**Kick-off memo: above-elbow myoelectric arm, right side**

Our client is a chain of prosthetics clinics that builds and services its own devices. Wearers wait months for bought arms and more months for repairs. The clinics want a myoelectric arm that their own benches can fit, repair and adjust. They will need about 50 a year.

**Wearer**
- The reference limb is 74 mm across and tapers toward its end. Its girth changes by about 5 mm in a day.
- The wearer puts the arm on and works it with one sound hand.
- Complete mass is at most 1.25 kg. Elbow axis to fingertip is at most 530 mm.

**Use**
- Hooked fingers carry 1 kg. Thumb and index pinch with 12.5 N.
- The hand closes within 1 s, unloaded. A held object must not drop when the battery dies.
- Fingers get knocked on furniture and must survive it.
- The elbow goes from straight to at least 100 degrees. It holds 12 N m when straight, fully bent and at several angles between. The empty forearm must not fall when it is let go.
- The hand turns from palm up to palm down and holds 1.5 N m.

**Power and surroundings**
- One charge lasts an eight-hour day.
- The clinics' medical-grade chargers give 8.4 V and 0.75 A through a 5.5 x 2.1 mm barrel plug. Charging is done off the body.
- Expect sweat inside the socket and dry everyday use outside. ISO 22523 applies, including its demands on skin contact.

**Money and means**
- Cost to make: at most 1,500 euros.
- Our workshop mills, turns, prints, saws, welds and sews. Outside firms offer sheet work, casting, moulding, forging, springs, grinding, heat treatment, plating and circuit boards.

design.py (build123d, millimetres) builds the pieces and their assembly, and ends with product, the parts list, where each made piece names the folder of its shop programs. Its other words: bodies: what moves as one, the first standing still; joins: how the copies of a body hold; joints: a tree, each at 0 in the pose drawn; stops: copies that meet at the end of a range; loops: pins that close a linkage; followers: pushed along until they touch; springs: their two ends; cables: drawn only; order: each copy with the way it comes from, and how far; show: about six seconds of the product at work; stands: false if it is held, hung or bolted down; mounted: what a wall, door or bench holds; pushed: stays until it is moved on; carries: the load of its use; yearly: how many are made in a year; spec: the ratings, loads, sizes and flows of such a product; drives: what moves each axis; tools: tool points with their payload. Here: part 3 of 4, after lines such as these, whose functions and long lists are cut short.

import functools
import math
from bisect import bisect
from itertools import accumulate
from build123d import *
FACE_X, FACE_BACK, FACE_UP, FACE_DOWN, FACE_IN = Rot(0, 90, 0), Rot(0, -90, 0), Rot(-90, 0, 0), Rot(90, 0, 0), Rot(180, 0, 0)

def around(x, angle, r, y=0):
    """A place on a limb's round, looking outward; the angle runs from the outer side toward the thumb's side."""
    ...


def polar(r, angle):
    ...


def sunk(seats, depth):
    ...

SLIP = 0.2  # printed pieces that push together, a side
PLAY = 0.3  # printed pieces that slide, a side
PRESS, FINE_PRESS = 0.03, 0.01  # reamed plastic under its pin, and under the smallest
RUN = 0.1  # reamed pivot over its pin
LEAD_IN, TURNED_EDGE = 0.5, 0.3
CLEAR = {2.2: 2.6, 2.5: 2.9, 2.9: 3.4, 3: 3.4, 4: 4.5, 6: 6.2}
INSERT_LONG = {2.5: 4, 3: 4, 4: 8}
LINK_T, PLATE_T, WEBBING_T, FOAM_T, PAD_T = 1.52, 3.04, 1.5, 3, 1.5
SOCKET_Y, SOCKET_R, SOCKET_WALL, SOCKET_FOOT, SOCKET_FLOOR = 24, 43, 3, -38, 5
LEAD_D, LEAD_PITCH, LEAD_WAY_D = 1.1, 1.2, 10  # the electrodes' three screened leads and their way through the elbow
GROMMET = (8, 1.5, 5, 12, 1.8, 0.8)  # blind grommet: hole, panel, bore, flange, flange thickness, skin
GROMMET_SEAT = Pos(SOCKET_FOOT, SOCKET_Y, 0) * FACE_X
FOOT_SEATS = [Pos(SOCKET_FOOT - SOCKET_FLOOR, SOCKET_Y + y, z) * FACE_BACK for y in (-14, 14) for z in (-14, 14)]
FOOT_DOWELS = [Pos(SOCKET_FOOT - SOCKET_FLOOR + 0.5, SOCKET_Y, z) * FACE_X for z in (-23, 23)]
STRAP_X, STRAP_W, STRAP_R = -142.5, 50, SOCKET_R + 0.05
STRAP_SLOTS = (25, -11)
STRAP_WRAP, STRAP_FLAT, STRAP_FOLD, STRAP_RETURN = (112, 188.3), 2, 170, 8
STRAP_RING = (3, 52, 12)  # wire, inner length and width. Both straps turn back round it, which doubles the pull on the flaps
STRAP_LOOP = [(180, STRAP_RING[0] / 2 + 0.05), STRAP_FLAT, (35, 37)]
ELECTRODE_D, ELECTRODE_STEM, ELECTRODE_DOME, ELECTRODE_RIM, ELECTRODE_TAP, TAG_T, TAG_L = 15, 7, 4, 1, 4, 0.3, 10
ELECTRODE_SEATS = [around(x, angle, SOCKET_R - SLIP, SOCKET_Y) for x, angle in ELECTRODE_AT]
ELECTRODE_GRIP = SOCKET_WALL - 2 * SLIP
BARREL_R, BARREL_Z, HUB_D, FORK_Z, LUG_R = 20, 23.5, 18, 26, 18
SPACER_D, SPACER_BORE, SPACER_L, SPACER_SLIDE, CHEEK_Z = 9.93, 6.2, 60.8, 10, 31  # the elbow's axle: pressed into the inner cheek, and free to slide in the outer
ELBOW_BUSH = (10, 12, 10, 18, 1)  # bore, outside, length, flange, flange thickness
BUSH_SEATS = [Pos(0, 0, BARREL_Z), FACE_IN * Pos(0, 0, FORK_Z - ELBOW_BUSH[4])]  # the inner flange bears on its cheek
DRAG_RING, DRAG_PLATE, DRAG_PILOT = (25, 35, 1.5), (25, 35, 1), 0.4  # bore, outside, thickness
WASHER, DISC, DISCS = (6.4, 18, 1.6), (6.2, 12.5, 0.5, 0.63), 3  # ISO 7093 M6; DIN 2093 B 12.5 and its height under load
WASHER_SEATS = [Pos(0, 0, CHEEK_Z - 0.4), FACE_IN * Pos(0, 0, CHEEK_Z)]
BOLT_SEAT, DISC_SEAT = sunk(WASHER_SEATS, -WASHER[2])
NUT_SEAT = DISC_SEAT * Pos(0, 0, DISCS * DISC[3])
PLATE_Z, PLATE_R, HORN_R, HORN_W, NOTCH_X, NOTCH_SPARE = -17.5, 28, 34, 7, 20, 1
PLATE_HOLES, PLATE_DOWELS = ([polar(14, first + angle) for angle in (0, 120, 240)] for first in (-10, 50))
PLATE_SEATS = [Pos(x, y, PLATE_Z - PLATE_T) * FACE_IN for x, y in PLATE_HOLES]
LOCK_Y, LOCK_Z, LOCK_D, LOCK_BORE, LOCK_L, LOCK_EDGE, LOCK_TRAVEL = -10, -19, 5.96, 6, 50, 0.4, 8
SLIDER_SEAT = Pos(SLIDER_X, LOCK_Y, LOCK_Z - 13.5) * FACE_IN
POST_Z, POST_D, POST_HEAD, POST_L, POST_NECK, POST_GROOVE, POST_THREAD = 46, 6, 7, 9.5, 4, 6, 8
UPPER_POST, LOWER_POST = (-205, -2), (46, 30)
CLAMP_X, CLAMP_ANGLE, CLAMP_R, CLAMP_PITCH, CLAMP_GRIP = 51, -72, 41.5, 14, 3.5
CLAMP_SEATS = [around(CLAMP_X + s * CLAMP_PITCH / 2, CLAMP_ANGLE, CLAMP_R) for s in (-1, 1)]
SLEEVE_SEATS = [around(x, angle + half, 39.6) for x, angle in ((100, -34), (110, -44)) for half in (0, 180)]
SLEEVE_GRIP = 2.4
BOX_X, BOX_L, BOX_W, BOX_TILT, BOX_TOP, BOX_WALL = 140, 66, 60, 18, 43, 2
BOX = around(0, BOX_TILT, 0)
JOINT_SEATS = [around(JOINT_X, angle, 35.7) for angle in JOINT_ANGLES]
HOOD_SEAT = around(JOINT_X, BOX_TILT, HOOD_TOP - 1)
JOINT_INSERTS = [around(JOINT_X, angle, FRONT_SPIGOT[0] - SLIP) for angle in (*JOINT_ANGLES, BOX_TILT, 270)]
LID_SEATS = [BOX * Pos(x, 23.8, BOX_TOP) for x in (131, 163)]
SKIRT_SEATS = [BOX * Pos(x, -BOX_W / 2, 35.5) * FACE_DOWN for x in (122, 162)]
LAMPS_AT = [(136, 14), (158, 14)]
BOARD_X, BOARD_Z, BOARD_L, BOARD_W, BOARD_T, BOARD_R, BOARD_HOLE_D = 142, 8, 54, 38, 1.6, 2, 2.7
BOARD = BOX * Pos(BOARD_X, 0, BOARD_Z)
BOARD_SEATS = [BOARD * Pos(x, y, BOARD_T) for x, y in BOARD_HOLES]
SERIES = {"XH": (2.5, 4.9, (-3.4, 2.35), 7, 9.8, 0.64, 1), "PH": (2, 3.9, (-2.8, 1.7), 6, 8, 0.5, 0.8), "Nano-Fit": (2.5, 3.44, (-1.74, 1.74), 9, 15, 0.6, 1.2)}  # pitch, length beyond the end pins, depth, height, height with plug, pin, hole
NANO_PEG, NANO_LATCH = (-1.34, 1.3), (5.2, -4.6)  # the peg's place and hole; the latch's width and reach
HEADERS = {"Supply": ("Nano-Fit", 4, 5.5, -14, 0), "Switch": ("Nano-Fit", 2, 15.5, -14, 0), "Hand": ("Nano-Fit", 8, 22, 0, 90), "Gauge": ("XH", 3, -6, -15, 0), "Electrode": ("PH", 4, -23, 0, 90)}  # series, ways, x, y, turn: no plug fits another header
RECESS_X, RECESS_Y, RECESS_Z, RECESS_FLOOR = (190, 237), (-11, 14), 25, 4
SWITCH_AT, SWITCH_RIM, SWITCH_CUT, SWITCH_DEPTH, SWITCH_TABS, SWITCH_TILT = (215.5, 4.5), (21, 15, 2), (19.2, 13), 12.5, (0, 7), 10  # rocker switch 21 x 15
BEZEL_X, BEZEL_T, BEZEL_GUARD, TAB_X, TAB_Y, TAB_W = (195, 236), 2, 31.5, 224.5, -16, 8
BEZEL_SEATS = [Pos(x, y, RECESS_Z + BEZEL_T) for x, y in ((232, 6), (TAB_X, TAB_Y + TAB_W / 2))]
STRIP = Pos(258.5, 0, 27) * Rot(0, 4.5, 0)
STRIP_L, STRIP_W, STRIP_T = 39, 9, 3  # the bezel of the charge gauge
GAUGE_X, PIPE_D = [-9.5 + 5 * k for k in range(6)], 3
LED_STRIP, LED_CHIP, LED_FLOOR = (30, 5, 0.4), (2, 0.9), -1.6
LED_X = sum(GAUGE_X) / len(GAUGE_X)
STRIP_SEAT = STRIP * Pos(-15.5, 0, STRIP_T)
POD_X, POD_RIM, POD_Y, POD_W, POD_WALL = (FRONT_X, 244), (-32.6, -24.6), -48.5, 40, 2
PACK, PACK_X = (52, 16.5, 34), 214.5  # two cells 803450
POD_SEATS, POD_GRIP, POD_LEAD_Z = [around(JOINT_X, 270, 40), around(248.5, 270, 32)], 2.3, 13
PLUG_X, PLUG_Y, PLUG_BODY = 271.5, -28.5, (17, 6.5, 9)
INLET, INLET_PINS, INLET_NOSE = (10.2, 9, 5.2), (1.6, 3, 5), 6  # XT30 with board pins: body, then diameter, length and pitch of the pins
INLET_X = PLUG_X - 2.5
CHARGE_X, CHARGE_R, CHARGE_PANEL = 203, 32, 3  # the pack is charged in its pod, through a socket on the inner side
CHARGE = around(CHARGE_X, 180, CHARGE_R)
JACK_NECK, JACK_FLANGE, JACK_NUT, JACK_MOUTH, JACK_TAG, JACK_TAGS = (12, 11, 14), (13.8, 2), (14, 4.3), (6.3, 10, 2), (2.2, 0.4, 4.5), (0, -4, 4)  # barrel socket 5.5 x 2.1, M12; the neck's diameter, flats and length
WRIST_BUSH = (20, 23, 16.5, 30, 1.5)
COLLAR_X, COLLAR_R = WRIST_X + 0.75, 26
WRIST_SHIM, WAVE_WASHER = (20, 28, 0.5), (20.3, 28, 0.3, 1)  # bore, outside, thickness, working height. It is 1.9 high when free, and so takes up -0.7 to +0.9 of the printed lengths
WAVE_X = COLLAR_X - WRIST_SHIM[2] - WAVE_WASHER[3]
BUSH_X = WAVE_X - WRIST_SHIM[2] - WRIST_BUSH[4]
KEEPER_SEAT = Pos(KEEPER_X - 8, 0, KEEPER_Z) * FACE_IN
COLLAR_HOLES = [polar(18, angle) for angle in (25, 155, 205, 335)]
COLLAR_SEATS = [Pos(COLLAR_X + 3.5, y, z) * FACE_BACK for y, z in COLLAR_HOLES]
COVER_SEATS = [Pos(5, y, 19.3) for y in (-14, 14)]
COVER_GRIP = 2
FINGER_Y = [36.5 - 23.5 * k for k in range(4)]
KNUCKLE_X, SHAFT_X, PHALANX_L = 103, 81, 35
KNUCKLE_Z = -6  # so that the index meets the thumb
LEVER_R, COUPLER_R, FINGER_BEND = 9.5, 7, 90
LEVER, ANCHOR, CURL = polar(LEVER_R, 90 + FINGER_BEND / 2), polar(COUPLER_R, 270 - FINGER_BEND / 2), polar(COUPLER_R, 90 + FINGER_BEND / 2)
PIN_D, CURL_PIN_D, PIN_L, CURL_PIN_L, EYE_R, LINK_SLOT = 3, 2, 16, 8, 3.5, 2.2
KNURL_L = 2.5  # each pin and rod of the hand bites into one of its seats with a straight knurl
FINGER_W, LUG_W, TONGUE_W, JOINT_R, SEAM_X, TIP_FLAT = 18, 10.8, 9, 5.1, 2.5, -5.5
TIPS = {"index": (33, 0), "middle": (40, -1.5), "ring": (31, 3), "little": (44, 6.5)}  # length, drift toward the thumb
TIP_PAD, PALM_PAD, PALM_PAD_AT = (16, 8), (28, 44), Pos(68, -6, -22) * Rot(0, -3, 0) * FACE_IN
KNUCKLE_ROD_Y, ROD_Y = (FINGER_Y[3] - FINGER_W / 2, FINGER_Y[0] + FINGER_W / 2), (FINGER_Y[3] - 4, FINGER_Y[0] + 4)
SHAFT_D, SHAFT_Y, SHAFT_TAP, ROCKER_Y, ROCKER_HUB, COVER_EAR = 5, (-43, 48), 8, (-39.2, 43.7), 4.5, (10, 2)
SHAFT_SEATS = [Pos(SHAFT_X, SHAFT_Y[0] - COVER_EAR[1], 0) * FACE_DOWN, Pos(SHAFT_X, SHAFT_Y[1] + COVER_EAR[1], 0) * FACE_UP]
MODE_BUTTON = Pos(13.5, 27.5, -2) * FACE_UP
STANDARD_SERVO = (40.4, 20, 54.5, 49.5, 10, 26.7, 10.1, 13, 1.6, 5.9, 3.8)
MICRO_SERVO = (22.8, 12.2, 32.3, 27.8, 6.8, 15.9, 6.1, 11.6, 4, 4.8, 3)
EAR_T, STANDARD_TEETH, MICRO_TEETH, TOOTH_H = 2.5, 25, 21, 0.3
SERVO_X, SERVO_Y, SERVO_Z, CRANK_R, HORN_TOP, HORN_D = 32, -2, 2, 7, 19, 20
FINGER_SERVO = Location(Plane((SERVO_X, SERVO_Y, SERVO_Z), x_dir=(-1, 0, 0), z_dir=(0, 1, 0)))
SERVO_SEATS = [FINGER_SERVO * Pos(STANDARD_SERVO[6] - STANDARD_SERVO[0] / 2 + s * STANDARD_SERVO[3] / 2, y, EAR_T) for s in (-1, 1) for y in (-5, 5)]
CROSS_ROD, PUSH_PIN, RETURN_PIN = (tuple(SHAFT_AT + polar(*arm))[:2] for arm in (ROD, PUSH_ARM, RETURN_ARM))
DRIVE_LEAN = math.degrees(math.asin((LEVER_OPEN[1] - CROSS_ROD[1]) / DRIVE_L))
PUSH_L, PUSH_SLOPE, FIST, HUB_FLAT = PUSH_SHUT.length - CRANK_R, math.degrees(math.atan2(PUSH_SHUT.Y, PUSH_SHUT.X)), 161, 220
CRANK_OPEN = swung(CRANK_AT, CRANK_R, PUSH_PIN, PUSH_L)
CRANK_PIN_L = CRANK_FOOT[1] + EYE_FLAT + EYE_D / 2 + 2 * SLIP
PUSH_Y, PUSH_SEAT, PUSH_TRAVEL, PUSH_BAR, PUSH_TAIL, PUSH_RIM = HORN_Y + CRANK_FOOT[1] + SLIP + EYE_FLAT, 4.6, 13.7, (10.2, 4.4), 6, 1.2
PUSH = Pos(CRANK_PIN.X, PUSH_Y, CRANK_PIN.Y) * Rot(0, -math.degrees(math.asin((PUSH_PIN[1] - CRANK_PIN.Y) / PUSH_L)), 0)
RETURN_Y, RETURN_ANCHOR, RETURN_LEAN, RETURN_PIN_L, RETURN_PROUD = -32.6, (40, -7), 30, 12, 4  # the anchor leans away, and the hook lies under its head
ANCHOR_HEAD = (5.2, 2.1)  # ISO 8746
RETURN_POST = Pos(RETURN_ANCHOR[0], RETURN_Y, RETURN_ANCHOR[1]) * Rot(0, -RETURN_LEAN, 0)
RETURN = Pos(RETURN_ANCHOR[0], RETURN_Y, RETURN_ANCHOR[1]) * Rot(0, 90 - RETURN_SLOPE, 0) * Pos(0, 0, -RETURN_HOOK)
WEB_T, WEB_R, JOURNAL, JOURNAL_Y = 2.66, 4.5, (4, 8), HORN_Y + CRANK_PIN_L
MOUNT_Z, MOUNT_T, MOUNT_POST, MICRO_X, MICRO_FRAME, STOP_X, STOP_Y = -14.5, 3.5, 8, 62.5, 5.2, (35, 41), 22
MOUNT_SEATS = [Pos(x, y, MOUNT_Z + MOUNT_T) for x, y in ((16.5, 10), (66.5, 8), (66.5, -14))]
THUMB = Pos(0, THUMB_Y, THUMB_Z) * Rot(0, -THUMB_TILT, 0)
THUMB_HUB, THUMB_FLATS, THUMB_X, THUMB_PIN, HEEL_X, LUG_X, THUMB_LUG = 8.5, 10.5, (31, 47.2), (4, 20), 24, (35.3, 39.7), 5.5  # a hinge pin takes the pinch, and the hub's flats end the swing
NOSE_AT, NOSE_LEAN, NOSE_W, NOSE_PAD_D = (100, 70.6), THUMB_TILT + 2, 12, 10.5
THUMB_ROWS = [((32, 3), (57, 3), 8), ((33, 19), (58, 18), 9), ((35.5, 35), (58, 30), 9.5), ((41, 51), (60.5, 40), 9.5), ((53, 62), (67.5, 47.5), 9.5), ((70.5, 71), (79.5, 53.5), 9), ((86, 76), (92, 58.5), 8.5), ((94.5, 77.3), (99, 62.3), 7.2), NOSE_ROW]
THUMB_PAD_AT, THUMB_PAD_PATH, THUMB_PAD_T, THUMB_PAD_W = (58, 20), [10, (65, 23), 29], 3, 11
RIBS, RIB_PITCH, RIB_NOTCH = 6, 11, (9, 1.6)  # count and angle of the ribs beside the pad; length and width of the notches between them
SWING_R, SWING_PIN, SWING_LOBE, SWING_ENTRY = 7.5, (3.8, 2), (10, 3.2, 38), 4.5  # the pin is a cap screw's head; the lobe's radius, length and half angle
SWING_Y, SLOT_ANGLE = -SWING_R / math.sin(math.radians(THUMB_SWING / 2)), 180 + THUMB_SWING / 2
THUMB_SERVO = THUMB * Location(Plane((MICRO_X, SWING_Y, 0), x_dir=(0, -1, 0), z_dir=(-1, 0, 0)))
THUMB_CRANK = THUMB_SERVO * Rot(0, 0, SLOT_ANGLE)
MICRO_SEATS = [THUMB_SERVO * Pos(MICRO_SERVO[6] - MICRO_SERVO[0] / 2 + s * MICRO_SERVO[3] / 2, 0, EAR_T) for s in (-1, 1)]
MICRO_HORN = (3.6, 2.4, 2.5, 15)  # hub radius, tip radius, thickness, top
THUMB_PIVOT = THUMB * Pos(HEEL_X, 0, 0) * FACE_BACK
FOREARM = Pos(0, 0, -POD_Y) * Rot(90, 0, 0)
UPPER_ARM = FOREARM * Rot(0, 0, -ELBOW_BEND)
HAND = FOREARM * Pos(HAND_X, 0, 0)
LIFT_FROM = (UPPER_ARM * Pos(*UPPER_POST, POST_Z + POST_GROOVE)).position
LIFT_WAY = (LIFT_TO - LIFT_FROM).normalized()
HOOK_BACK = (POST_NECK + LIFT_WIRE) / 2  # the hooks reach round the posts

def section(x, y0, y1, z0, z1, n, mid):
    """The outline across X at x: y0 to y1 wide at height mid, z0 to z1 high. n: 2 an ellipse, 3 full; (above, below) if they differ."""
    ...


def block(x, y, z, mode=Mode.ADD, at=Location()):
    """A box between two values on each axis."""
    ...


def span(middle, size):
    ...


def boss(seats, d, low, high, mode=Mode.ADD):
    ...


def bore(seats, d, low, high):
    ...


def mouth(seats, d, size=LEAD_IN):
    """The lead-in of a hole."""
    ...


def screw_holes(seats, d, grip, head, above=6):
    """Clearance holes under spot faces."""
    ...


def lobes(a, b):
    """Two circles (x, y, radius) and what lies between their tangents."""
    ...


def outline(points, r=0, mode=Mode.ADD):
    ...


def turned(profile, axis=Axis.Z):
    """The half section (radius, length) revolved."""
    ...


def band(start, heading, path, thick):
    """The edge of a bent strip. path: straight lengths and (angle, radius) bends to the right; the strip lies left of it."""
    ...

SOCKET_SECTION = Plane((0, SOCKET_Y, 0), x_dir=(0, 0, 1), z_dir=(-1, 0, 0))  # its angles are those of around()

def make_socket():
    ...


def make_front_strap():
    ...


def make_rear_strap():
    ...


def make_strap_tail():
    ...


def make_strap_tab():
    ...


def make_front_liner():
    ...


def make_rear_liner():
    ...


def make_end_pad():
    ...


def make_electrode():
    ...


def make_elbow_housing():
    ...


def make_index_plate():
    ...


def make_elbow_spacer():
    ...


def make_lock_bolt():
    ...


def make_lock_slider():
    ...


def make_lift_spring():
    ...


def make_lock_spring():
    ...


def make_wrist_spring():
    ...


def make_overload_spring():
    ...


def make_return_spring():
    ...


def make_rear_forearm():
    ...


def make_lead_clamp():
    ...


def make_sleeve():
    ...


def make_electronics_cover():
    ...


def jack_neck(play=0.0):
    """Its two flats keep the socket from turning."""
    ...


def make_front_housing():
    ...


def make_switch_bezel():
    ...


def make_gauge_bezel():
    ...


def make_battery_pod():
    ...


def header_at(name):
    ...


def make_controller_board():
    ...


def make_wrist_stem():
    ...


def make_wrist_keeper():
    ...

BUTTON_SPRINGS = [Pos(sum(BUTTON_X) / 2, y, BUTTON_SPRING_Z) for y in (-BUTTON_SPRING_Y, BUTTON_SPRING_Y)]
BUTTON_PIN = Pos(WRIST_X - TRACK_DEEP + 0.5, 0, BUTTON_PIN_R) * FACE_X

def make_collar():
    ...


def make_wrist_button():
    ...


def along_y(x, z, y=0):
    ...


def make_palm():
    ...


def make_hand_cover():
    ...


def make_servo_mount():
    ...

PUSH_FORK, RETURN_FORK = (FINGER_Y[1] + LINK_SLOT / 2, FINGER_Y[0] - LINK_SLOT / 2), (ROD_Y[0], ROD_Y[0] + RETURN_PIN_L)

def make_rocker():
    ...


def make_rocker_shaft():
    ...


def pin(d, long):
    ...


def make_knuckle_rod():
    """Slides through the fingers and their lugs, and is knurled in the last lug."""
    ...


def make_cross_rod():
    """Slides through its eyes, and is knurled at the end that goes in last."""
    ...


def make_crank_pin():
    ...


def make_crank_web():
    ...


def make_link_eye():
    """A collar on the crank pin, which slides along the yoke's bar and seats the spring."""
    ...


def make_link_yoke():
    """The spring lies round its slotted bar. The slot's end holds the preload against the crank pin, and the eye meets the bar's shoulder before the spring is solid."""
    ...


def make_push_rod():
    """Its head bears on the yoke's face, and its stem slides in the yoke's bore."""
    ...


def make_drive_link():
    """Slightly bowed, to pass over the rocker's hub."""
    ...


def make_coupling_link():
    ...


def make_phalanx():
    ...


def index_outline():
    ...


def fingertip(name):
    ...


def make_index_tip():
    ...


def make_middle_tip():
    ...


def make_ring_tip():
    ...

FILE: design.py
def make_little_tip():
    return fingertip("little")


def micro_horn(hub_play=0.0, tip_play=0.0):
    lobes((0, 0, MICRO_HORN[0] + hub_play), (SWING_R, 0, MICRO_HORN[1] + tip_play))


def make_thumb():
    sections = []
    for back, inner, half in THUMB_ROWS:
        across = Vector(*back) - Vector(*inner)
        plane = Plane((Vector(*back) + Vector(*inner)) / 2, x_dir=Vector(across.Y, -across.X), z_dir=(0, 0, 1))
        sections.append(plane * section(0, -across.length / 2, across.length / 2, -half, half, 2.5, 0))
    end, (lobe, long, half_angle) = Plane.YZ.offset(THUMB_X[1]), SWING_LOBE
    with BuildPart() as thumb:
        add(Solid.make_loft(sections))
        block((20, THUMB_X[0]), (-5, 40), (-12, 12), Mode.SUBTRACT)
        bore([FACE_X], 19, THUMB_X[1], MICRO_X)  # room round the servo's head and ears
        bore([FACE_X], 26, MICRO_X - EAR_T - 2.5, MICRO_X)
        with BuildSketch(Plane.YZ.offset(THUMB_X[0])):
            Circle(THUMB_HUB)
            outline([(0, -THUMB_HUB), (THUMB_FLATS, -THUMB_HUB), (THUMB_FLATS + 4.5, -3), (THUMB_FLATS + 4.5, 3), (THUMB_FLATS, THUMB_HUB), (0, THUMB_HUB)])
        extrude(amount=THUMB_X[1] - THUMB_X[0])
        block((LUG_X[0] - PLAY, LUG_X[1] + PLAY), (-12, THUMB_LUG + 0.5), (-12, 12), Mode.SUBTRACT)
        with BuildSketch():  # land for the pad
            add(band((THUMB_PAD_AT[0] + 5, THUMB_PAD_AT[1]), 90, [THUMB_PAD_PATH[0], (THUMB_PAD_PATH[1][0], THUMB_PAD_PATH[1][1] - 5), THUMB_PAD_PATH[2]], THUMB_PAD_T + 5))
        extrude(amount=12, both=True, mode=Mode.SUBTRACT)
        with BuildSketch(Plane.XY.offset(THUMB_PAD_W / 2 + 1), Plane.XY.offset(-THUMB_PAD_W / 2 - 6)):
            with Locations((THUMB_PAD_AT[0] + THUMB_PAD_PATH[1][1], THUMB_PAD_AT[1] + THUMB_PAD_PATH[0])):
                with PolarLocations(THUMB_PAD_PATH[1][1] + THUMB_PAD_T, RIBS, 180, -RIBS * RIB_PITCH):
                    SlotOverall(*RIB_NOTCH)
        extrude(amount=5, mode=Mode.SUBTRACT)
        with BuildSketch(end):  # a lobe backs the slot's mouth
            outline([(0, 0), *(polar(2 * lobe, SLOT_ANGLE + way * half_angle) for way in (-1, 1))])
            Circle(lobe, mode=Mode.INTERSECT)
            Rectangle(2 * lobe, 2 * THUMB_HUB, mode=Mode.INTERSECT)
        extrude(amount=-long)
        with BuildSketch(end):
            SlotCenterPoint(polar(lobe / 2, SLOT_ANGLE), polar(lobe, SLOT_ANGLE), SWING_PIN[0] + 2 * SLIP)
        extrude(amount=-SWING_PIN[1], mode=Mode.SUBTRACT)
        bore([FACE_X], THUMB_PIN[0] + RUN, HEEL_X, THUMB_X[1])
        mouth([Pos(x, 0, 0) * FACE_BACK for x in (THUMB_X[0], LUG_X[1] + PLAY)], THUMB_PIN[0] + RUN, 0.3)
    return thumb.part


def make_thumb_pad():
    with BuildPart() as pad:
        with BuildSketch():
            add(band(THUMB_PAD_AT, 90, THUMB_PAD_PATH, THUMB_PAD_T))
        extrude(amount=THUMB_PAD_W / 2, both=True)
    return pad.part


def make_nose_pad():
    with BuildPart() as pad:
        with BuildSketch():
            Circle(NOSE_PAD_D / 2)
        extrude(amount=PAD_T)
    return pad.part


def make_tip_pad():
    with BuildPart() as pad:
        with BuildSketch():
            SlotOverall(*TIP_PAD)
        extrude(amount=PAD_T)
    return pad.part


def make_index_pad():
    with BuildPart() as pad:
        with BuildSketch():
            index_outline()
        extrude(amount=PAD_T)
    return pad.part


def make_palm_pad():
    with BuildPart() as pad:
        with BuildSketch():
            RectangleRounded(*PALM_PAD, 6)
        extrude(amount=PAD_T)
    return pad.part


# ---- Bought parts ----

HEADS = {  # diameter, height, key
    ("ISO4762", 2): (*SWING_PIN, 1.5), ("ISO4762", 3): (5.5, 3, 2.5), ("ISO4762", 6): (10, 6, 5), ("ISO7380", 3): (5.7, 1.65, 2), ("ISO7380", 4): (7.6, 2.2, 2.5), ("ISO10642", 3): (6.72, 0, 2),
    ("ISO7045", 2.5): (5, 2.1, 0), ("TAPPING", 2.2): (4.2, 1.8, 0), ("TAPPING", 2.9): (5.5, 2.4, 0),
}


@functools.cache
def make_screw(kind, d, long):
    head, high, key = HEADS[kind, d]
    r, tip = d / 2, (0.8 * d, 0.1 * d) if kind == "TAPPING" else (0.12 * d, 0.38 * d)
    with BuildPart() as screw:
        with BuildSketch(Plane.XZ):
            with BuildLine():
                under = [(r, r - head / 2), (head / 2, 0)] if kind == "ISO10642" else [(r, 0), (head / 2, 0), (head / 2, high * (0.9 if kind == "ISO4762" else 0.2 if key else 0.4))]
                side = Polyline((0.22 * head, high), (0, high), (0, -long), (tip[1], -long), (r, tip[0] - long), *under)
                if kind == "ISO4762":
                    Polyline(side @ 1, (0.45 * head, high), side @ 0)
                elif kind == "ISO10642":
                    Line(side @ 1, side @ 0)
                else:
                    SagittaArc(side @ 0, side @ 1, 0.12 * high)
            make_face()
        revolve(axis=Axis.Z)
        with BuildSketch(Plane.XY.offset(high)):
            if key:
                RegularPolygon(key / 2, 6, major_radius=False)
            else:
                Rectangle(0.55 * head, 0.12 * head)
                Rectangle(0.12 * head, 0.55 * head)
        extrude(amount=-0.4 * d, mode=Mode.SUBTRACT)
    return screw.part


@functools.cache
def make_insert(d, long):
    return turned([(d / 2, 0), (d / 2 + 0.5, 0), (d / 2 + 0.5, -long), (d / 2, -long)])


@functools.cache
def make_dowel(d, long):
    return pin(d, long)


def make_return_anchor():
    r, head, high = PIN_D / 2, *ANCHOR_HEAD
    with BuildPart() as anchor:
        add(turned([(0, high), (head / 2, high), (head / 2, 0), (r, 0), (r, TURNED_EDGE - RETURN_PIN_L), (r - TURNED_EDGE, -RETURN_PIN_L), (0, -RETURN_PIN_L)]))
        fillet(anchor.edges().sort_by(Axis.Z)[-1], 0.8 * high)
    return anchor.part


@functools.cache
def make_knurled_pin(d, long):
    teeth = 4 * d
    with BuildPart() as piece:
        add(pin(d, long))
        with BuildSketch(Plane.XY.offset(long - KNURL_L)):
            outline([polar(d / 2 + (0.04 if k % 2 else -0.05), 180 * k / teeth) for k in range(2 * teeth)])
        extrude(amount=KNURL_L - d / 10 - 0.1)
    return piece.part


def make_hinge_nut():
    with BuildPart() as nut:
        with BuildSketch():
            RegularPolygon(5, 6, major_radius=False)
        extrude(amount=5.2)
        boss([Location()], 9.4, 5.2, 7)
        bore([Location()], 6, 0, 7)
    return nut.part


def make_bush(hole, outer, long, flange, thick):
    end = thick - long
    return turned([(hole / 2, thick), (flange / 2, thick), (flange / 2, 0), (outer / 2, 0), (outer / 2, end + 0.8), (outer / 2 - 0.45, end), (hole / 2, end)])


def make_washer(hole, outer, thick):
    return turned([(hole / 2, 0), (outer / 2, 0), (outer / 2, thick), (hole / 2, thick)])


def make_disc_spring():
    hole, outer, thick, high = DISC
    return turned([(hole / 2, high / 2 - thick), (outer / 2, -high / 2), (outer / 2, thick - high / 2), (hole / 2, high / 2)])


def make_wave_washer():
    hole, outer, thick, high = WAVE_WASHER
    rise = (high - thick) / 2
    rims = [Edge.make_spline([(*polar(d / 2, a), rise + polar(rise, 3 * a)[0]) for a in range(0, 360, 10)], periodic=True) for d in (hole, outer)]
    with BuildPart() as washer:
        extrude(Face.make_surface_from_curves(*rims), amount=thick, dir=(0, 0, 1))
    return washer.part


def make_strap_ring():
    wire, long, wide = STRAP_RING
    with BuildPart() as ring:
        with BuildSketch(mode=Mode.PRIVATE) as loop:
            RectangleRounded(wide + wire, long + wire, wire / 2 + 1)
        with BuildSketch(Plane(loop.wire() ^ 0)) as round_wire:
            Circle(wire / 2)
        sweep(round_wire.sketch, loop.wire())
    return ring.part


def make_grommet():
    """Its skin is pierced for the three leads, and grips them."""
    hole, panel, inner, outer, lip, skin = GROMMET
    with BuildPart() as grommet:
        add(turned([(0, lip), (outer / 2, lip), (outer / 2, 0), (hole / 2, 0), (hole / 2, -panel), (outer / 2, -panel), (outer / 2, -panel - lip), (inner / 2, -panel - lip), (inner / 2, lip - skin), (0, lip - skin)]))
        fillet(grommet.edges().filter_by(GeomType.CIRCLE).filter_by(lambda e: e.radius > outer / 2 - 0.1), 0.4 * lip)
        bore(GridLocations(LEAD_PITCH, 0, 3, 1).locations, LEAD_D, 0, lip)
    return grommet.part

def make_servo_case(sizes, across, hole):
    long, wide, ears, pitch, top, bottom, axis, collar, collar_h, spline, _ = sizes
    middle = axis - long / 2
    with BuildPart() as case:
        block(span(middle, long), span(0, wide), (-bottom, top))
        fillet(case.edges().filter_by(Axis.Z), wide / 20)
        with BuildSketch():
            with Locations((middle, 0)):
                RectangleRounded(ears, wide, wide / 12)
                with Locations(*[(s * pitch / 2, y) for s in (-1, 1) for y in across]):
                    Circle(hole / 2, mode=Mode.SUBTRACT)
        extrude(amount=EAR_T)
        boss([Location()], collar, top, top + collar_h)
        boss([Pos(-0.6 * collar, 0, 0)], wide / 2, top, top + collar_h)
        bore([Location()], spline + 0.1, top + collar_h - 2, top + collar_h)
    return case.part


def splined(d, teeth, low, high, mode=Mode.ADD):
    """A servo's serrated spline along Z."""
    face = Face(Wire.make_polygon([(*polar(d / 2 - k % 2 * TOOTH_H, 180 * k / teeth), low) for k in range(2 * teeth)]))
    extrude(face, high - low, dir=(0, 0, 1), mode=mode)


def make_servo_output(sizes, teeth, thread, deep):
    _, _, _, _, top, _, _, _, collar_h, spline, spline_h = sizes
    end = top + collar_h + spline_h
    with BuildPart() as output:
        boss([Location()], spline, top + collar_h - 2, top + collar_h)
        splined(spline, teeth, top + collar_h, end)
        bore([Location()], thread, end - deep, end)
    return output.part


def make_thumb_horn():
    """The short single arm, with a hole for the swing pin."""
    hub, _, thick, top = MICRO_HORN
    end = MICRO_SERVO[4] + MICRO_SERVO[8] + MICRO_SERVO[10]
    with BuildPart() as horn:
        boss([Location()], 2 * hub, end - MICRO_SERVO[10] + 0.5, top)
        with BuildSketch(Plane.XY.offset(top)):
            micro_horn()
        extrude(amount=-thick)
        splined(MICRO_SERVO[9], MICRO_TEETH, 0, end, Mode.SUBTRACT)
        bore([Pos(SWING_R, 0, 0)], 2, 0, top)
    return horn.part


def make_spring_post():
    r, neck, head, edge = POST_D / 2, POST_NECK / 2, POST_HEAD / 2, 0.3
    low, high = span(POST_GROOVE, 2)
    with BuildPart() as post:
        add(turned([(0, -POST_THREAD), (2 - edge, -POST_THREAD), (2, edge - POST_THREAD), (2, 0), (r, 0), (r, low), (neck, low), (neck, high), (head, high), (head, POST_L - edge), (head - edge, POST_L), (0, POST_L)]))
        with BuildSketch(Plane.XY.offset(POST_L)):
            RegularPolygon(1.25, 6, major_radius=False)
        extrude(amount=-2, mode=Mode.SUBTRACT)
    return post.part


SPLINE_END = STANDARD_SERVO[4] + STANDARD_SERVO[8] + STANDARD_SERVO[10]
HORN_SEAT, HORN_T = SPLINE_END + 1.4, 4.5


def make_crank_horn():
    with BuildPart() as horn:
        boss([Location()], HORN_D, HORN_TOP - HORN_T, HORN_TOP)
        boss([Location()], 9, SPLINE_END - 3.2, HORN_TOP)
        splined(STANDARD_SERVO[9], STANDARD_TEETH, 0, SPLINE_END, Mode.SUBTRACT)
        screw_holes([Pos(0, 0, HORN_SEAT)], 3, 2, 6.2)
        bore(PolarLocations(CRANK_R, 4).locations, 3, 0, HORN_TOP)
    return horn.part


def make_switch_housing():
    (long, wide, rim), end = SWITCH_RIM, SWITCH_CUT[0] / 2 - 0.15
    with BuildPart() as housing:
        with BuildSketch():
            RectangleRounded(long, wide, 1)
        extrude(amount=rim)
        chamfer(housing.faces().sort_by(Axis.Z)[-1].edges(), 0.5)
        block((-end, end), span(0, SWITCH_CUT[1] - 0.3), (-SWITCH_DEPTH, 0))
        with BuildSketch(Plane.XZ):  # snap wedges
            outline([(end, -BEZEL_T), (end + 0.75, -BEZEL_T - 0.1), (end, -8)])
            mirror(about=Plane.YZ)
        extrude(amount=2.9, both=True)
        block(span(0, SWITCH_CUT[0] - 2.3), span(0, SWITCH_CUT[1] - 1.7), (-4.6, rim), Mode.SUBTRACT)
        bore([Pos(0, 0, rim / 2) * FACE_UP], 1.3, *span(0, SWITCH_CUT[1] - 0.8))
        for x in SWITCH_TABS:
            block(span(x, 0.8), span(0, 4.8), (-SWITCH_DEPTH - 7.5, -SWITCH_DEPTH))
    return housing.part


def make_switch_rocker():
    r = SWITCH_CUT[0] / 2 - 1.3
    pivot = Pos(0, 0, SWITCH_RIM[2] / 2) * Rot(0, -SWITCH_TILT, 0)
    with BuildPart() as rocker:
        with BuildSketch(Plane(pivot * FACE_DOWN)):
            Circle(r)
            outline([(0, 1.3), (r, 2.8), (r, -2), (-r, -2), (-r, 2.8)], mode=Mode.INTERSECT)
        extrude(amount=SWITCH_CUT[1] / 2 - 1, both=True)
        boss([pivot * FACE_UP], 1.2, *span(0, SWITCH_CUT[1] - 0.9))
    return rocker.part


def make_mode_switch():
    with BuildPart() as switch:
        block(span(0, 6), span(0, 6), (0, 3.5))
        bore([Location()], 3.7, 2.2, 3.5)
        for x in (-3.15, 3.15):
            for y in (-2.25, 2.25):
                block(span(x, 0.4), span(y, 0.7), (-3.5, 1.3))
    return switch.part


def make_mode_button():
    return turned([(0, 2.7), (1.75, 2.7), (1.75, 12.8), (1.55, 13), (0, 13)])


def plug_nose(name, mode):
    series, ways, *_ = HEADERS[name]
    pitch, ends, (back, front), _, top, *_ = SERIES[series]
    block(span(0, (ways - 1) * pitch + ends - 1.7 + PRESS * (mode == Mode.ADD)), (back + 0.8, front - 0.8), (2.2, top), mode)
    block(span(0, 1.2), (front - 0.85, front), (2.2, top), mode)  # key


def make_header(name):
    series, ways, *_ = HEADERS[name]
    pitch, ends, depth, high, _, leg, _ = SERIES[series]
    with BuildPart() as header:
        block(span(0, (ways - 1) * pitch + ends), depth, (0, high))
        plug_nose(name, Mode.SUBTRACT)
        with GridLocations(pitch, 0, ways, 1):
            Box(leg, leg, 3.4, align=(Align.CENTER, Align.CENTER, Align.MAX))
        if series == "Nano-Fit":
            boss([Pos(0, NANO_PEG[0], 0)], NANO_PEG[1] - RUN, -2.5, 0)
    return header.part


def make_plug(name):
    series, ways, *_ = HEADERS[name]
    pitch, ends, depth, high, top, *_ = SERIES[series]
    with BuildPart() as plug:
        plug_nose(name, Mode.ADD)
        if series == "Nano-Fit":  # its body and latch
            block(span(0, (ways - 1) * pitch + ends), depth, (high, top))
            block(span(0, NANO_LATCH[0]), (NANO_LATCH[1], depth[0]), (high + 1, top - 2))
    return plug.part


def make_light_pipe(long):
    r = PIPE_D / 2
    return turned([(0, -long), (r, -long), (r, 0), (r + 0.4, 0), (r + 0.4, 0.4), (r - 0.3, 0.9), (0, 0.9)])


def make_led_strip():
    (long, wide, thick), (chip, high) = LED_STRIP, LED_CHIP
    with BuildPart() as strip:
        block(span(LED_X, long), span(0, wide), (0, thick))
        for x in GAUGE_X:
            block(span(x, chip), span(0, chip), (thick, thick + high))
    return strip.part


def make_solder_tag():
    with BuildPart() as tag:
        with BuildSketch():
            lobes((0, 0, 3.5), (TAG_L - 1.5, 0, 1.5))
            Circle(1.6, mode=Mode.SUBTRACT)
        extrude(amount=TAG_T)
    return tag.part


def make_battery():
    with BuildPart() as pack:
        Box(*PACK)
        fillet(pack.edges().filter_by(Axis.X), 2.5)
    return pack.part


def make_charging_socket():
    (flange, high), (mouth_d, deep, pin_d), (wide, thick, long) = JACK_FLANGE, JACK_MOUTH, JACK_TAG
    with BuildPart() as jack:
        with BuildSketch():
            jack_neck()
        extrude(amount=-JACK_NECK[2])
        boss([Location()], flange, 0, high)
        chamfer(jack.edges().group_by(Axis.Z)[-1], LEAD_IN)
        bore([Location()], mouth_d, high - deep, high)
        boss([Location()], pin_d, high - deep, high - 1)
        for y in JACK_TAGS:
            block(span(0, wide), span(y, thick), (-JACK_NECK[2] - long, -JACK_NECK[2]))
    return jack.part


def make_charging_nut():
    with BuildPart() as nut:
        with BuildSketch():
            RegularPolygon(JACK_NUT[0] / 2, 6, major_radius=False)
            Circle(JACK_NECK[0] / 2, mode=Mode.SUBTRACT)
        extrude(amount=-JACK_NUT[1])
    return nut.part


def inlet_nose(mode):
    block(span(0, INLET[0] - 2 + PRESS * (mode == Mode.ADD)), (0, INLET_NOSE), span(0, INLET[2] - 1.8), mode)
    block((INLET[0] / 2 - 2, INLET[0] / 2 - 1), (0, INLET_NOSE), (0, INLET[2] / 2), mode)  # key


def make_battery_inlet():
    with BuildPart() as inlet:
        block(span(0, INLET[0]), (0, INLET[1]), span(0, INLET[2]))
        inlet_nose(Mode.SUBTRACT)
        boss([along_y(way * INLET_PINS[2] / 2, 0, INLET[1]) for way in (-1, 1)], INLET_PINS[0], 0, INLET_PINS[1])
    return inlet.part


def make_battery_plug():
    with BuildPart() as plug:
        block(span(PLUG_X - INLET_X, PLUG_BODY[0]), (-PLUG_BODY[1], 0), span(0, PLUG_BODY[2]))
        chamfer(plug.edges(), 1)
        inlet_nose(Mode.ADD)
    return plug.part


# ---- Assembly ----

STRAPS = UPPER_ARM * Location(SOCKET_SECTION.offset(-STRAP_X))
STRAP_ENDS = [STRAPS * Rot(0, 0, STRAP_SLOTS[0] + STRAP_WRAP[0] - 90), STRAPS * Rot(0, 0, STRAP_SLOTS[1] - STRAP_WRAP[1]) * FACE_IN * Rot(0, 0, -90)]
RING_BARS = [(end * Pos(-STRAP_FLAT, STRAP_R + WEBBING_T + STRAP_LOOP[0][1], 0)).position for end in STRAP_ENDS]
RING_MIDDLE = (RING_BARS[0] + RING_BARS[1]) / 2
RING = Location(Plane(RING_MIDDLE, x_dir=RING_BARS[1] - RING_BARS[0], z_dir=RING_MIDDLE - STRAPS.position))
KNUCKLES = [HAND * Pos(KNUCKLE_X, y, KNUCKLE_Z) for y in FINGER_Y]
MIDDLES = [at * Pos(PHALANX_L, 0, 0) for at in KNUCKLES]
SWITCH = FOREARM * Pos(*SWITCH_AT, RECESS_Z + BEZEL_T)
CRANK = HAND * FINGER_SERVO * Rot(0, 0, 180 - CRANK_OPEN)
WEB = CRANK * Pos(0, 0, HORN_TOP + CRANK_PIN_L)
LOCK = FOREARM * Pos(NOTCH_X, LOCK_Y, LOCK_Z) * FACE_X
POSTS = [UPPER_ARM * Pos(*UPPER_POST, POST_Z), FOREARM * Pos(*LOWER_POST, POST_Z)]
TAGS = [UPPER_ARM * seat for seat in sunk(ELECTRODE_SEATS, ELECTRODE_GRIP + TAG_T)]
LEDS = FOREARM * STRIP * Pos(0, 0, LED_FLOOR)
NOSE = HAND * THUMB * Pos(*NOSE_AT, 0) * Rot(0, 0, NOSE_LEAN) * FACE_X
SOCKETS = {name: FOREARM * BOARD * header_at(name) for name in HEADERS}
COUPLER_LEAN = math.degrees(math.atan2(CURL[1] - ANCHOR[1], PHALANX_L))

if __name__ == "__main__":
    insert_m3, insert_m4, insert_m25 = (make_insert(d, INSERT_LONG[d]) for d in (3, 4, 2.5))
    button_m3x6, button_m3x8, button_m4x12 = (make_screw("ISO7380", d, long) for d, long in ((3, 6), (3, 8), (4, 12)))
    small_tapper, finger_pin = make_screw("TAPPING", 2.2, 9.5), make_knurled_pin(PIN_D, PIN_L)
    electrode, tag, post, washer = make_electrode(), make_solder_tag(), make_spring_post(), make_washer(*WASHER)
    lamp_pipe, gauge_pipe = make_light_pipe(BOX_TOP - BOARD_Z - BOARD_T - 2.4), make_light_pipe(STRIP_T)
    phalanx, drive_link, coupling_link, tip_pad, cross_rod = make_phalanx(), make_drive_link(), make_coupling_link(), make_tip_pad(), make_cross_rod()
    elbow_bush, wrist_spring = make_bush(*ELBOW_BUSH), make_wrist_spring()
    assembly = Compound(children=[
        UPPER_ARM * make_socket(),  # Socket-1
        STRAP_ENDS[0] * make_front_strap(),  # Front strap-1
        STRAP_ENDS[1] * make_rear_strap(),  # Rear strap-1
        UPPER_ARM * make_strap_tail(),  # Strap tail-1
        UPPER_ARM * make_strap_tab(),  # Strap tab-1
        RING * make_strap_ring(),  # Strap ring-1
        UPPER_ARM * make_front_liner(),  # Front liner-1
        UPPER_ARM * make_rear_liner(),  # Rear liner-1
        UPPER_ARM * Pos(SOCKET_FOOT - SOCKET_FLOOR, SOCKET_Y, 0) * FACE_BACK * make_end_pad(),  # End pad-1
        UPPER_ARM * GROMMET_SEAT * make_grommet(),  # Grommet-1
        *[at * FACE_IN * electrode for at in TAGS],  # Electrode
        *[at * tag for at in TAGS],  # Solder tag
        *[UPPER_ARM * at * make_screw("ISO10642", 3, 6) for at in ELECTRODE_SEATS],  # Electrode screw
        *[UPPER_ARM * at * button_m4x12 for at in FOOT_SEATS],  # Socket screw
        *[UPPER_ARM * at * insert_m4 for at in sunk(FOOT_SEATS, SOCKET_FLOOR)],  # Socket insert
        *[UPPER_ARM * at * make_dowel(4, 12) for at in FOOT_DOWELS],  # Socket dowel
        UPPER_ARM * make_elbow_housing(),  # Elbow housing-1
        UPPER_ARM * Pos(0, 0, PLATE_Z - PLATE_T) * make_index_plate(),  # Index plate-1
        *[UPPER_ARM * at * button_m4x12 for at in PLATE_SEATS],  # Plate screw
        *[UPPER_ARM * at * insert_m4 for at in sunk(PLATE_SEATS, PLATE_T)],  # Plate insert
        *[UPPER_ARM * Pos(x, y, PLATE_Z - PLATE_T) * make_dowel(4, 12) for x, y in PLATE_DOWELS],  # Plate dowel
        *[UPPER_ARM * at * elbow_bush for at in BUSH_SEATS],  # Elbow bush
        UPPER_ARM * Pos(0, 0, BARREL_Z) * make_washer(*DRAG_RING),  # Drag ring-1
        FOREARM * Pos(0, 0, FORK_Z - DRAG_PLATE[2]) * make_washer(*DRAG_PLATE),  # Drag plate-1
        FOREARM * Pos(0, 0, -CHEEK_Z) * make_elbow_spacer(),  # Elbow spacer-1
        *[FOREARM * at * washer for at in WASHER_SEATS],  # Hinge washer
        FOREARM * BOLT_SEAT * make_screw("ISO4762", 6, 75),  # Hinge bolt-1
        *[FOREARM * DISC_SEAT * Pos(0, 0, (k + 0.5) * DISC[3]) * Rot(180 * k, 0, 0) * make_disc_spring() for k in range(DISCS)],  # Disc spring
        FOREARM * NUT_SEAT * make_hinge_nut(),  # Hinge nut-1
        *[at * post for at in POSTS],  # Spring post
        *[at * insert_m4 for at in POSTS],  # Post insert
        Location(Plane(LIFT_FROM - LIFT_WAY * HOOK_BACK, x_dir=LIFT_WAY.cross(Vector(0, 1, 0)), z_dir=LIFT_WAY)) * make_lift_spring(),  # Lift spring-1
        FOREARM * make_rear_forearm(),  # Rear forearm-1
        LOCK * make_lock_bolt(),  # Lock bolt-1
        LOCK * Pos(0, 0, LOCK_L) * make_lock_spring(),  # Lock spring-1
        FOREARM * make_lock_slider(),  # Lock slider-1
        FOREARM * SLIDER_SEAT * make_screw("ISO4762", 3, 16),  # Slider screw-1
        FOREARM * around(CLAMP_X, CLAMP_ANGLE, CLAMP_R - CLAMP_GRIP) * make_lead_clamp(),  # Lead clamp-1
        *[FOREARM * at * make_screw("TAPPING", 2.9, 9.5) for at in CLAMP_SEATS],  # Clamp screw
        FOREARM * make_sleeve(),  # Sleeve-1
        *[FOREARM * at * button_m3x8 for at in SLEEVE_SEATS],  # Sleeve screw
        *[FOREARM * at * insert_m3 for at in sunk(SLEEVE_SEATS, SLEEVE_GRIP)],  # Sleeve insert
        FOREARM * BOARD * make_controller_board(),  # Controller board-1
        *[FOREARM * at * make_screw("ISO7045", 2.5, 6) for at in BOARD_SEATS],  # Board screw
        *[FOREARM * at * insert_m25 for at in sunk(BOARD_SEATS, BOARD_T)],  # Board insert
        SOCKETS["Supply"] * make_header("Supply"),  # Supply header-1
        SOCKETS["Switch"] * make_header("Switch"),  # Switch header-1
        SOCKETS["Hand"] * make_header("Hand"),  # Hand header-1
        SOCKETS["Gauge"] * make_header("Gauge"),  # Gauge header-1
        SOCKETS["Electrode"] * make_header("Electrode"),  # Electrode header-1
        SOCKETS["Supply"] * make_plug("Supply"),  # Supply plug-1
        SOCKETS["Switch"] * make_plug("Switch"),  # Switch plug-1
        SOCKETS["Hand"] * make_plug("Hand"),  # Hand plug-1
        SOCKETS["Gauge"] * make_plug("Gauge"),  # Gauge plug-1
        SOCKETS["Electrode"] * make_plug("Electrode"),  # Electrode plug-1
        FOREARM * BOX * make_electronics_cover(),  # Electronics cover-1
        *[FOREARM * BOX * Pos(x, y, BOX_TOP) * lamp_pipe for x, y in LAMPS_AT],  # Light pipe
        *[FOREARM * at * button_m3x6 for at in LID_SEATS + SKIRT_SEATS],  # Lid screw
        *[FOREARM * at * insert_m3 for at in sunk(LID_SEATS, BOX_WALL) + sunk(SKIRT_SEATS, BOX_WALL + SLIP)],  # Lid insert
        FOREARM * make_front_housing(),  # Front housing-1
        *[FOREARM * at * button_m3x6 for at in JOINT_SEATS],  # Joint screw
        *[FOREARM * at * make_screw("ISO7380", 3, 10) for at in (HOOD_SEAT, POD_SEATS[0])],  # Long joint screw
        *[FOREARM * at * insert_m3 for at in JOINT_INSERTS],  # Joint insert
        FOREARM * make_switch_bezel(),  # Switch bezel-1
        *[FOREARM * at * small_tapper for at in BEZEL_SEATS],  # Bezel screw
        SWITCH * make_switch_housing(),  # Power switch-1
        SWITCH * make_switch_rocker(),  # Power switch rocker-1
        LEDS * make_led_strip(),  # LED strip-1
        FOREARM * STRIP * make_gauge_bezel(),  # Gauge bezel-1
        *[FOREARM * STRIP * Pos(x, 0, STRIP_T) * gauge_pipe for x in GAUGE_X],  # Gauge pipe
        FOREARM * STRIP_SEAT * small_tapper,  # Strip screw-1
        FOREARM * make_battery_pod(),  # Battery pod-1
        FOREARM * Pos(PACK_X, POD_Y + POD_WALL + PACK[1] / 2, 0) * make_battery(),  # Battery-1
        FOREARM * POD_SEATS[1] * button_m3x6,  # Pod screw-1
        FOREARM * POD_SEATS[1] * Pos(0, 0, -POD_GRIP) * insert_m3,  # Pod insert-1
        FOREARM * Pos(INLET_X, PLUG_Y, 0) * make_battery_inlet(),  # Battery inlet-1
        FOREARM * Pos(INLET_X, PLUG_Y, 0) * make_battery_plug(),  # Battery plug-1
        FOREARM * CHARGE * make_charging_socket(),  # Charging socket-1
        FOREARM * CHARGE * Pos(0, 0, -CHARGE_PANEL) * make_charging_nut(),  # Charging nut-1
        FOREARM * Pos(BUSH_X, 0, 0) * FACE_X * make_bush(*WRIST_BUSH),  # Wrist bush-1
        *[FOREARM * Pos(x, 0, 0) * FACE_X * make_washer(*WRIST_SHIM) for x in (COLLAR_X - WRIST_SHIM[2], WAVE_X - WRIST_SHIM[2])],  # Wrist shim
        FOREARM * Pos(WAVE_X, 0, 0) * FACE_X * make_wave_washer(),  # Wave washer-1
        FOREARM * make_wrist_stem(),  # Wrist stem-1
        FOREARM * make_wrist_keeper(),  # Wrist keeper-1
        FOREARM * KEEPER_SEAT * button_m3x6,  # Keeper screw-1
        FOREARM * KEEPER_SEAT * Pos(0, 0, -LINK_T) * insert_m3,  # Keeper insert-1
        FOREARM * make_collar(),  # Collar-1
        FOREARM * make_wrist_button(),  # Wrist button-1
        FOREARM * BUTTON_PIN * make_dowel(PIN_D, 12),  # Wrist pin-1
        *[FOREARM * at * wrist_spring for at in BUTTON_SPRINGS],  # Wrist spring
        *[FOREARM * at * make_screw("ISO4762", 3, 12) for at in COLLAR_SEATS],  # Collar screw
        *[HAND * Pos(0, y, z) * FACE_BACK * insert_m3 for y, z in COLLAR_HOLES],  # Collar insert
        HAND * make_palm(),  # Palm-1
        HAND * PALM_PAD_AT * make_palm_pad(),  # Palm pad-1
        HAND * MODE_BUTTON * make_mode_switch(),  # Mode switch-1
        HAND * MODE_BUTTON * make_mode_button(),  # Mode switch button-1
        HAND * make_hand_cover(),  # Hand cover-1
        *[HAND * at * make_screw("ISO7045", 2.5, 6) for at in COVER_SEATS],  # Cover screw
        *[HAND * at * insert_m25 for at in sunk(COVER_SEATS, COVER_GRIP)],  # Cover insert
        HAND * make_servo_mount(),  # Servo mount-1
        *[HAND * at * button_m3x8 for at in MOUNT_SEATS],  # Mount screw
        *[HAND * at * insert_m3 for at in sunk(MOUNT_SEATS, MOUNT_T)],  # Mount insert
        HAND * FINGER_SERVO * make_servo_case(STANDARD_SERVO, (-5, 5), CLEAR[3]),  # Finger servo-1
        CRANK * make_servo_output(STANDARD_SERVO, STANDARD_TEETH, 3, 5.3),  # Finger servo output-1
        *[HAND * at * button_m3x8 for at in SERVO_SEATS],  # Servo screw
        *[HAND * at * insert_m3 for at in sunk(SERVO_SEATS, EAR_T)],  # Servo insert
        CRANK * make_crank_horn(),  # Crank horn-1
        CRANK * Pos(0, 0, HORN_SEAT) * button_m3x6,  # Horn screw-1
        CRANK * Pos(CRANK_R, 0, HORN_TOP) * make_crank_pin(),  # Crank pin-1
        WEB * make_crank_web(),  # Crank web-1
        WEB * make_dowel(*JOURNAL),  # Crank journal-1
        WEB * Pos(CRANK_R, 0, WEB_T) * make_screw("ISO10642", 3, 25),  # Crank screw-1
        HAND * PUSH * make_link_eye(),  # Link eye-1
        HAND * PUSH * Pos(PUSH_SEAT, 0, 0) * FACE_X * make_overload_spring(),  # Overload spring-1
        HAND * PUSH * make_link_yoke(),  # Link yoke-1
        HAND * PUSH * Pos(PUSH_L, 0, 0) * make_push_rod(),  # Push rod-1
        HAND * Pos(SHAFT_X, 0, 0) * make_rocker(),  # Rocker-1
        HAND * along_y(*PUSH_PIN, PUSH_Y - PIN_L / 2) * finger_pin,  # Push pin-1
        HAND * RETURN * make_return_spring(),  # Return spring-1
        HAND * along_y(*RETURN_PIN, RETURN_FORK[0]) * make_dowel(PIN_D, RETURN_PIN_L),  # Return pin-1
        HAND * RETURN_POST * Pos(0, 0, RETURN_PROUD) * make_return_anchor(),  # Return anchor-1
        HAND * along_y(SHAFT_X, 0, SHAFT_Y[0]) * make_rocker_shaft(),  # Rocker shaft-1
        *[HAND * at * button_m3x8 for at in SHAFT_SEATS],  # Shaft screw
        HAND * along_y(*CROSS_ROD, ROD_Y[0]) * cross_rod,  # Cross rod-1
        HAND * along_y(KNUCKLE_X + ANCHOR[0], KNUCKLE_Z + ANCHOR[1], ROD_Y[0]) * cross_rod,  # Cross rod-2
        HAND * along_y(KNUCKLE_X, KNUCKLE_Z, KNUCKLE_ROD_Y[0]) * make_knuckle_rod(),  # Knuckle rod-1
        *[at * phalanx for at in KNUCKLES],  # Phalanx
        *[HAND * along_y(*CROSS_ROD, y - LINK_T / 2) * Rot(0, 0, -DRIVE_LEAN) * drive_link for y in FINGER_Y],  # Drive link
        *[at * along_y(*ANCHOR, -LINK_T / 2) * Rot(0, 0, -COUPLER_LEAN) * coupling_link for at in KNUCKLES],  # Coupling link
        *[at * along_y(*LEVER, -PIN_L / 2) * finger_pin for at in KNUCKLES],  # Lever pin
        *[at * along_y(0, 0, -PIN_L / 2) * finger_pin for at in MIDDLES],  # Middle pin
        *[at * along_y(*CURL, -CURL_PIN_L / 2) * make_knurled_pin(CURL_PIN_D, CURL_PIN_L) for at in MIDDLES],  # Curl pin
        MIDDLES[0] * make_index_tip(),  # Index tip-1
        MIDDLES[1] * make_middle_tip(),  # Middle tip-1
        MIDDLES[2] * make_ring_tip(),  # Ring tip-1
        MIDDLES[3] * make_little_tip(),  # Little tip-1
        MIDDLES[0] * Pos(0, 0, TIP_FLAT - PAD_T) * make_index_pad(),  # Index pad-1
        *[at * Pos(long - 6 - TIP_PAD[0] / 2, 0.6 * drift, TIP_FLAT - PAD_T) * Rot(0, 0, math.degrees(drift / long)) * tip_pad for at, (long, drift) in list(zip(MIDDLES, TIPS.values()))[1:]],  # Tip pad
        HAND * THUMB_SERVO * make_servo_case(MICRO_SERVO, (0,), 2.3),  # Thumb servo-1
        HAND * THUMB_CRANK * make_servo_output(MICRO_SERVO, MICRO_TEETH, 2, 4),  # Thumb servo output-1
        HAND * THUMB_CRANK * make_thumb_horn(),  # Thumb horn-1
        HAND * THUMB_CRANK * Pos(SWING_R, 0, MICRO_HORN[3]) * make_screw("ISO4762", 2, 3),  # Swing pin-1
        *[HAND * at * small_tapper for at in MICRO_SEATS],  # Thumb servo screw
        HAND * THUMB * make_thumb(),  # Thumb-1
        HAND * THUMB * make_thumb_pad(),  # Thumb pad-1
        NOSE * make_nose_pad(),  # Nose pad-1
        HAND * THUMB_PIVOT * Pos(0, 0, -THUMB_PIN[1]) * make_knurled_pin(*THUMB_PIN),  # Thumb pin-1
    ])


# ---- Product ----


def point(frame, x=0, y=0, z=0):
    return [round(v, 3) for v in (frame * Pos(x, y, z)).position]


def way(frame, x, y, z):
    return [round(v, 5) for v in ((frame * Pos(x, y, z)).position - frame.position).normalized()]


def copies(name, count):
    return [f"{name}-{k + 1}" for k in range(count)]


def made(name, material, finish, **more):
    return {name: {"folder": name.lower().replace(" ", "_"), "material": material, "finish": finish, **more}}


def bought(names, what, **more):
    return {name: {"bought": what, **more} for name in names.split(", ")}


def tapped(d, start, end, male=False):
    return {"male": male, "d": d, "pitch": 0.5, "from": list(start), "to": list(end)}


def put(names, frame=None, come=(0, 0, 1), travel=30, **more):
    step = {"put": [names] if isinstance(names, str) else names, **more}
    return {**step, "from": way(frame, *come), "travel": travel} if frame else step

def lead_in(names, frame, *moves):
    """A way in by several straight moves, from the piece's place outward."""
    return put(names, path=[[round(v, 3) for v in (frame * Pos(*move)).position - frame.position] for move in moves])


def drive_in(name, frame, seats, travel=20):
    return [put(f"{name}-{k + 1}", frame * seat, travel=travel) for k, seat in enumerate(seats)]


def hinge(name, on, moves, frame, at, axis, **more):
    return {"name": name, "type": "hinge", "on": on, "moves": moves, "at": point(frame, *at), "axis": way(frame, *axis), **more}


def slide(name, on, moves, frame, axis, travel, **more):
    return {"name": name, "type": "slide", "on": on, "moves": moves, "at": point(frame), "axis": way(frame, *axis), "range": [0, travel], **more}


def pinned(a, b, frame, x, z):
    return {"between": [a, b], "at": point(frame, x, 0, z), "axis": way(HAND, 0, 1, 0)}


PINCH = 67.5  # the crank's angle at which the index pad meets the thumb's
BLACK, SATIN, STEEL = "#1b1b1f plastic", "#2e3038 plastic", "stainless steel"
FINGERS, FINGER_RANGE = list(TIPS), [-2, FINGER_BEND + 4]  # knocked backward, the knuckle meets its stop and the tip its seam; folded, the tip meets its phalanx
TIP_COPIES = [f"{name.title()} tip-1" for name in FINGERS]
PAD_COPIES = ["Index pad-1", *copies("Tip pad", 3)]
HEADER_COPIES = [f"{name} header-1" for name in HEADERS]
PLUG_COPIES = [name.replace("header", "plug") for name in HEADER_COPIES]
MAKES = {"XH": ("JST", 3), "PH": ("JST", 2), "Nano-Fit": ("Molex", 6.5)}  # maker, amperes a way
BIG_SERVO, SMALL_SERVO = "hobby servo standard 65 g, digital, high voltage (6 to 8.4 V), 270 deg, 3.2 N m", "hobby servo micro 13 g, metal gears, 0.18 N m"
ROCKER_SWITCH, TACT_SWITCH = "rectangular rocker switch 21 x 15, cut-out 19.2 x 13, 1-pole, 6 A", "tactile switch 6 x 6 x 13, through-hole, 1.6 N"
INSERTS = {"Socket insert": (4, "Elbow housing-1"), "Plate insert": (3, "Elbow housing-1"), "Sleeve insert": (4, "Rear forearm-1"), "Board insert": (4, "Sleeve-1"), "Lid insert": (4, "Sleeve-1"), "Joint insert": (5, "Sleeve-1"), "Pod insert": (1, "Front housing-1"), "Collar insert": (4, "Palm-1"), "Cover insert": (2, "Palm-1"), "Mount insert": (3, "Palm-1"), "Servo insert": (4, "Servo mount-1"), "Keeper insert": (1, "Front housing-1")}
X, Y, Z, BACK, DOWN, IN = (1, 0, 0), (0, 1, 0), (0, 0, 1), (-1, 0, 0), (0, -1, 0), (0, 0, -1)

PIECES = {}
for name in "Socket, Elbow housing, Rear forearm, Lock slider, Lead clamp, Sleeve, Front housing, Gauge bezel, Battery pod, Collar, Wrist button, Palm, Servo mount, Rocker, Link eye, Link yoke, Push rod, Phalanx, Index tip, Middle tip, Ring tip, Little tip".split(", "):
    PIECES |= made(name, "PETG", BLACK)
for name in ("Electronics cover", "Switch bezel", "Hand cover", "Thumb"):
    PIECES |= made(name, "PETG", SATIN)
for name in ("Front strap", "Rear strap", "Strap tail", "Strap tab"):
    PIECES |= made(name, "fabric", "#aab6c6 fabric")
for name in ("Front liner", "Rear liner", "End pad"):
    PIECES |= made(name, "foam", "black foam")
for name in ("Thumb pad", "Nose pad", "Index pad", "Tip pad", "Palm pad"):
    PIECES |= made(name, "rubber NR", "black rubber")
for name in ("Drive link", "Coupling link", "Crank web", "Wrist keeper"):
    PIECES |= made(name, "stainless steel 304", STEEL)
for name in ("Index plate", "Knuckle rod", "Cross rod"):
    PIECES |= made(name, "stainless steel 420", STEEL)
for name in ("Lock spring", "Wrist spring", "Overload spring", "Return spring"):
    PIECES |= made(name, "spring steel", "steel")
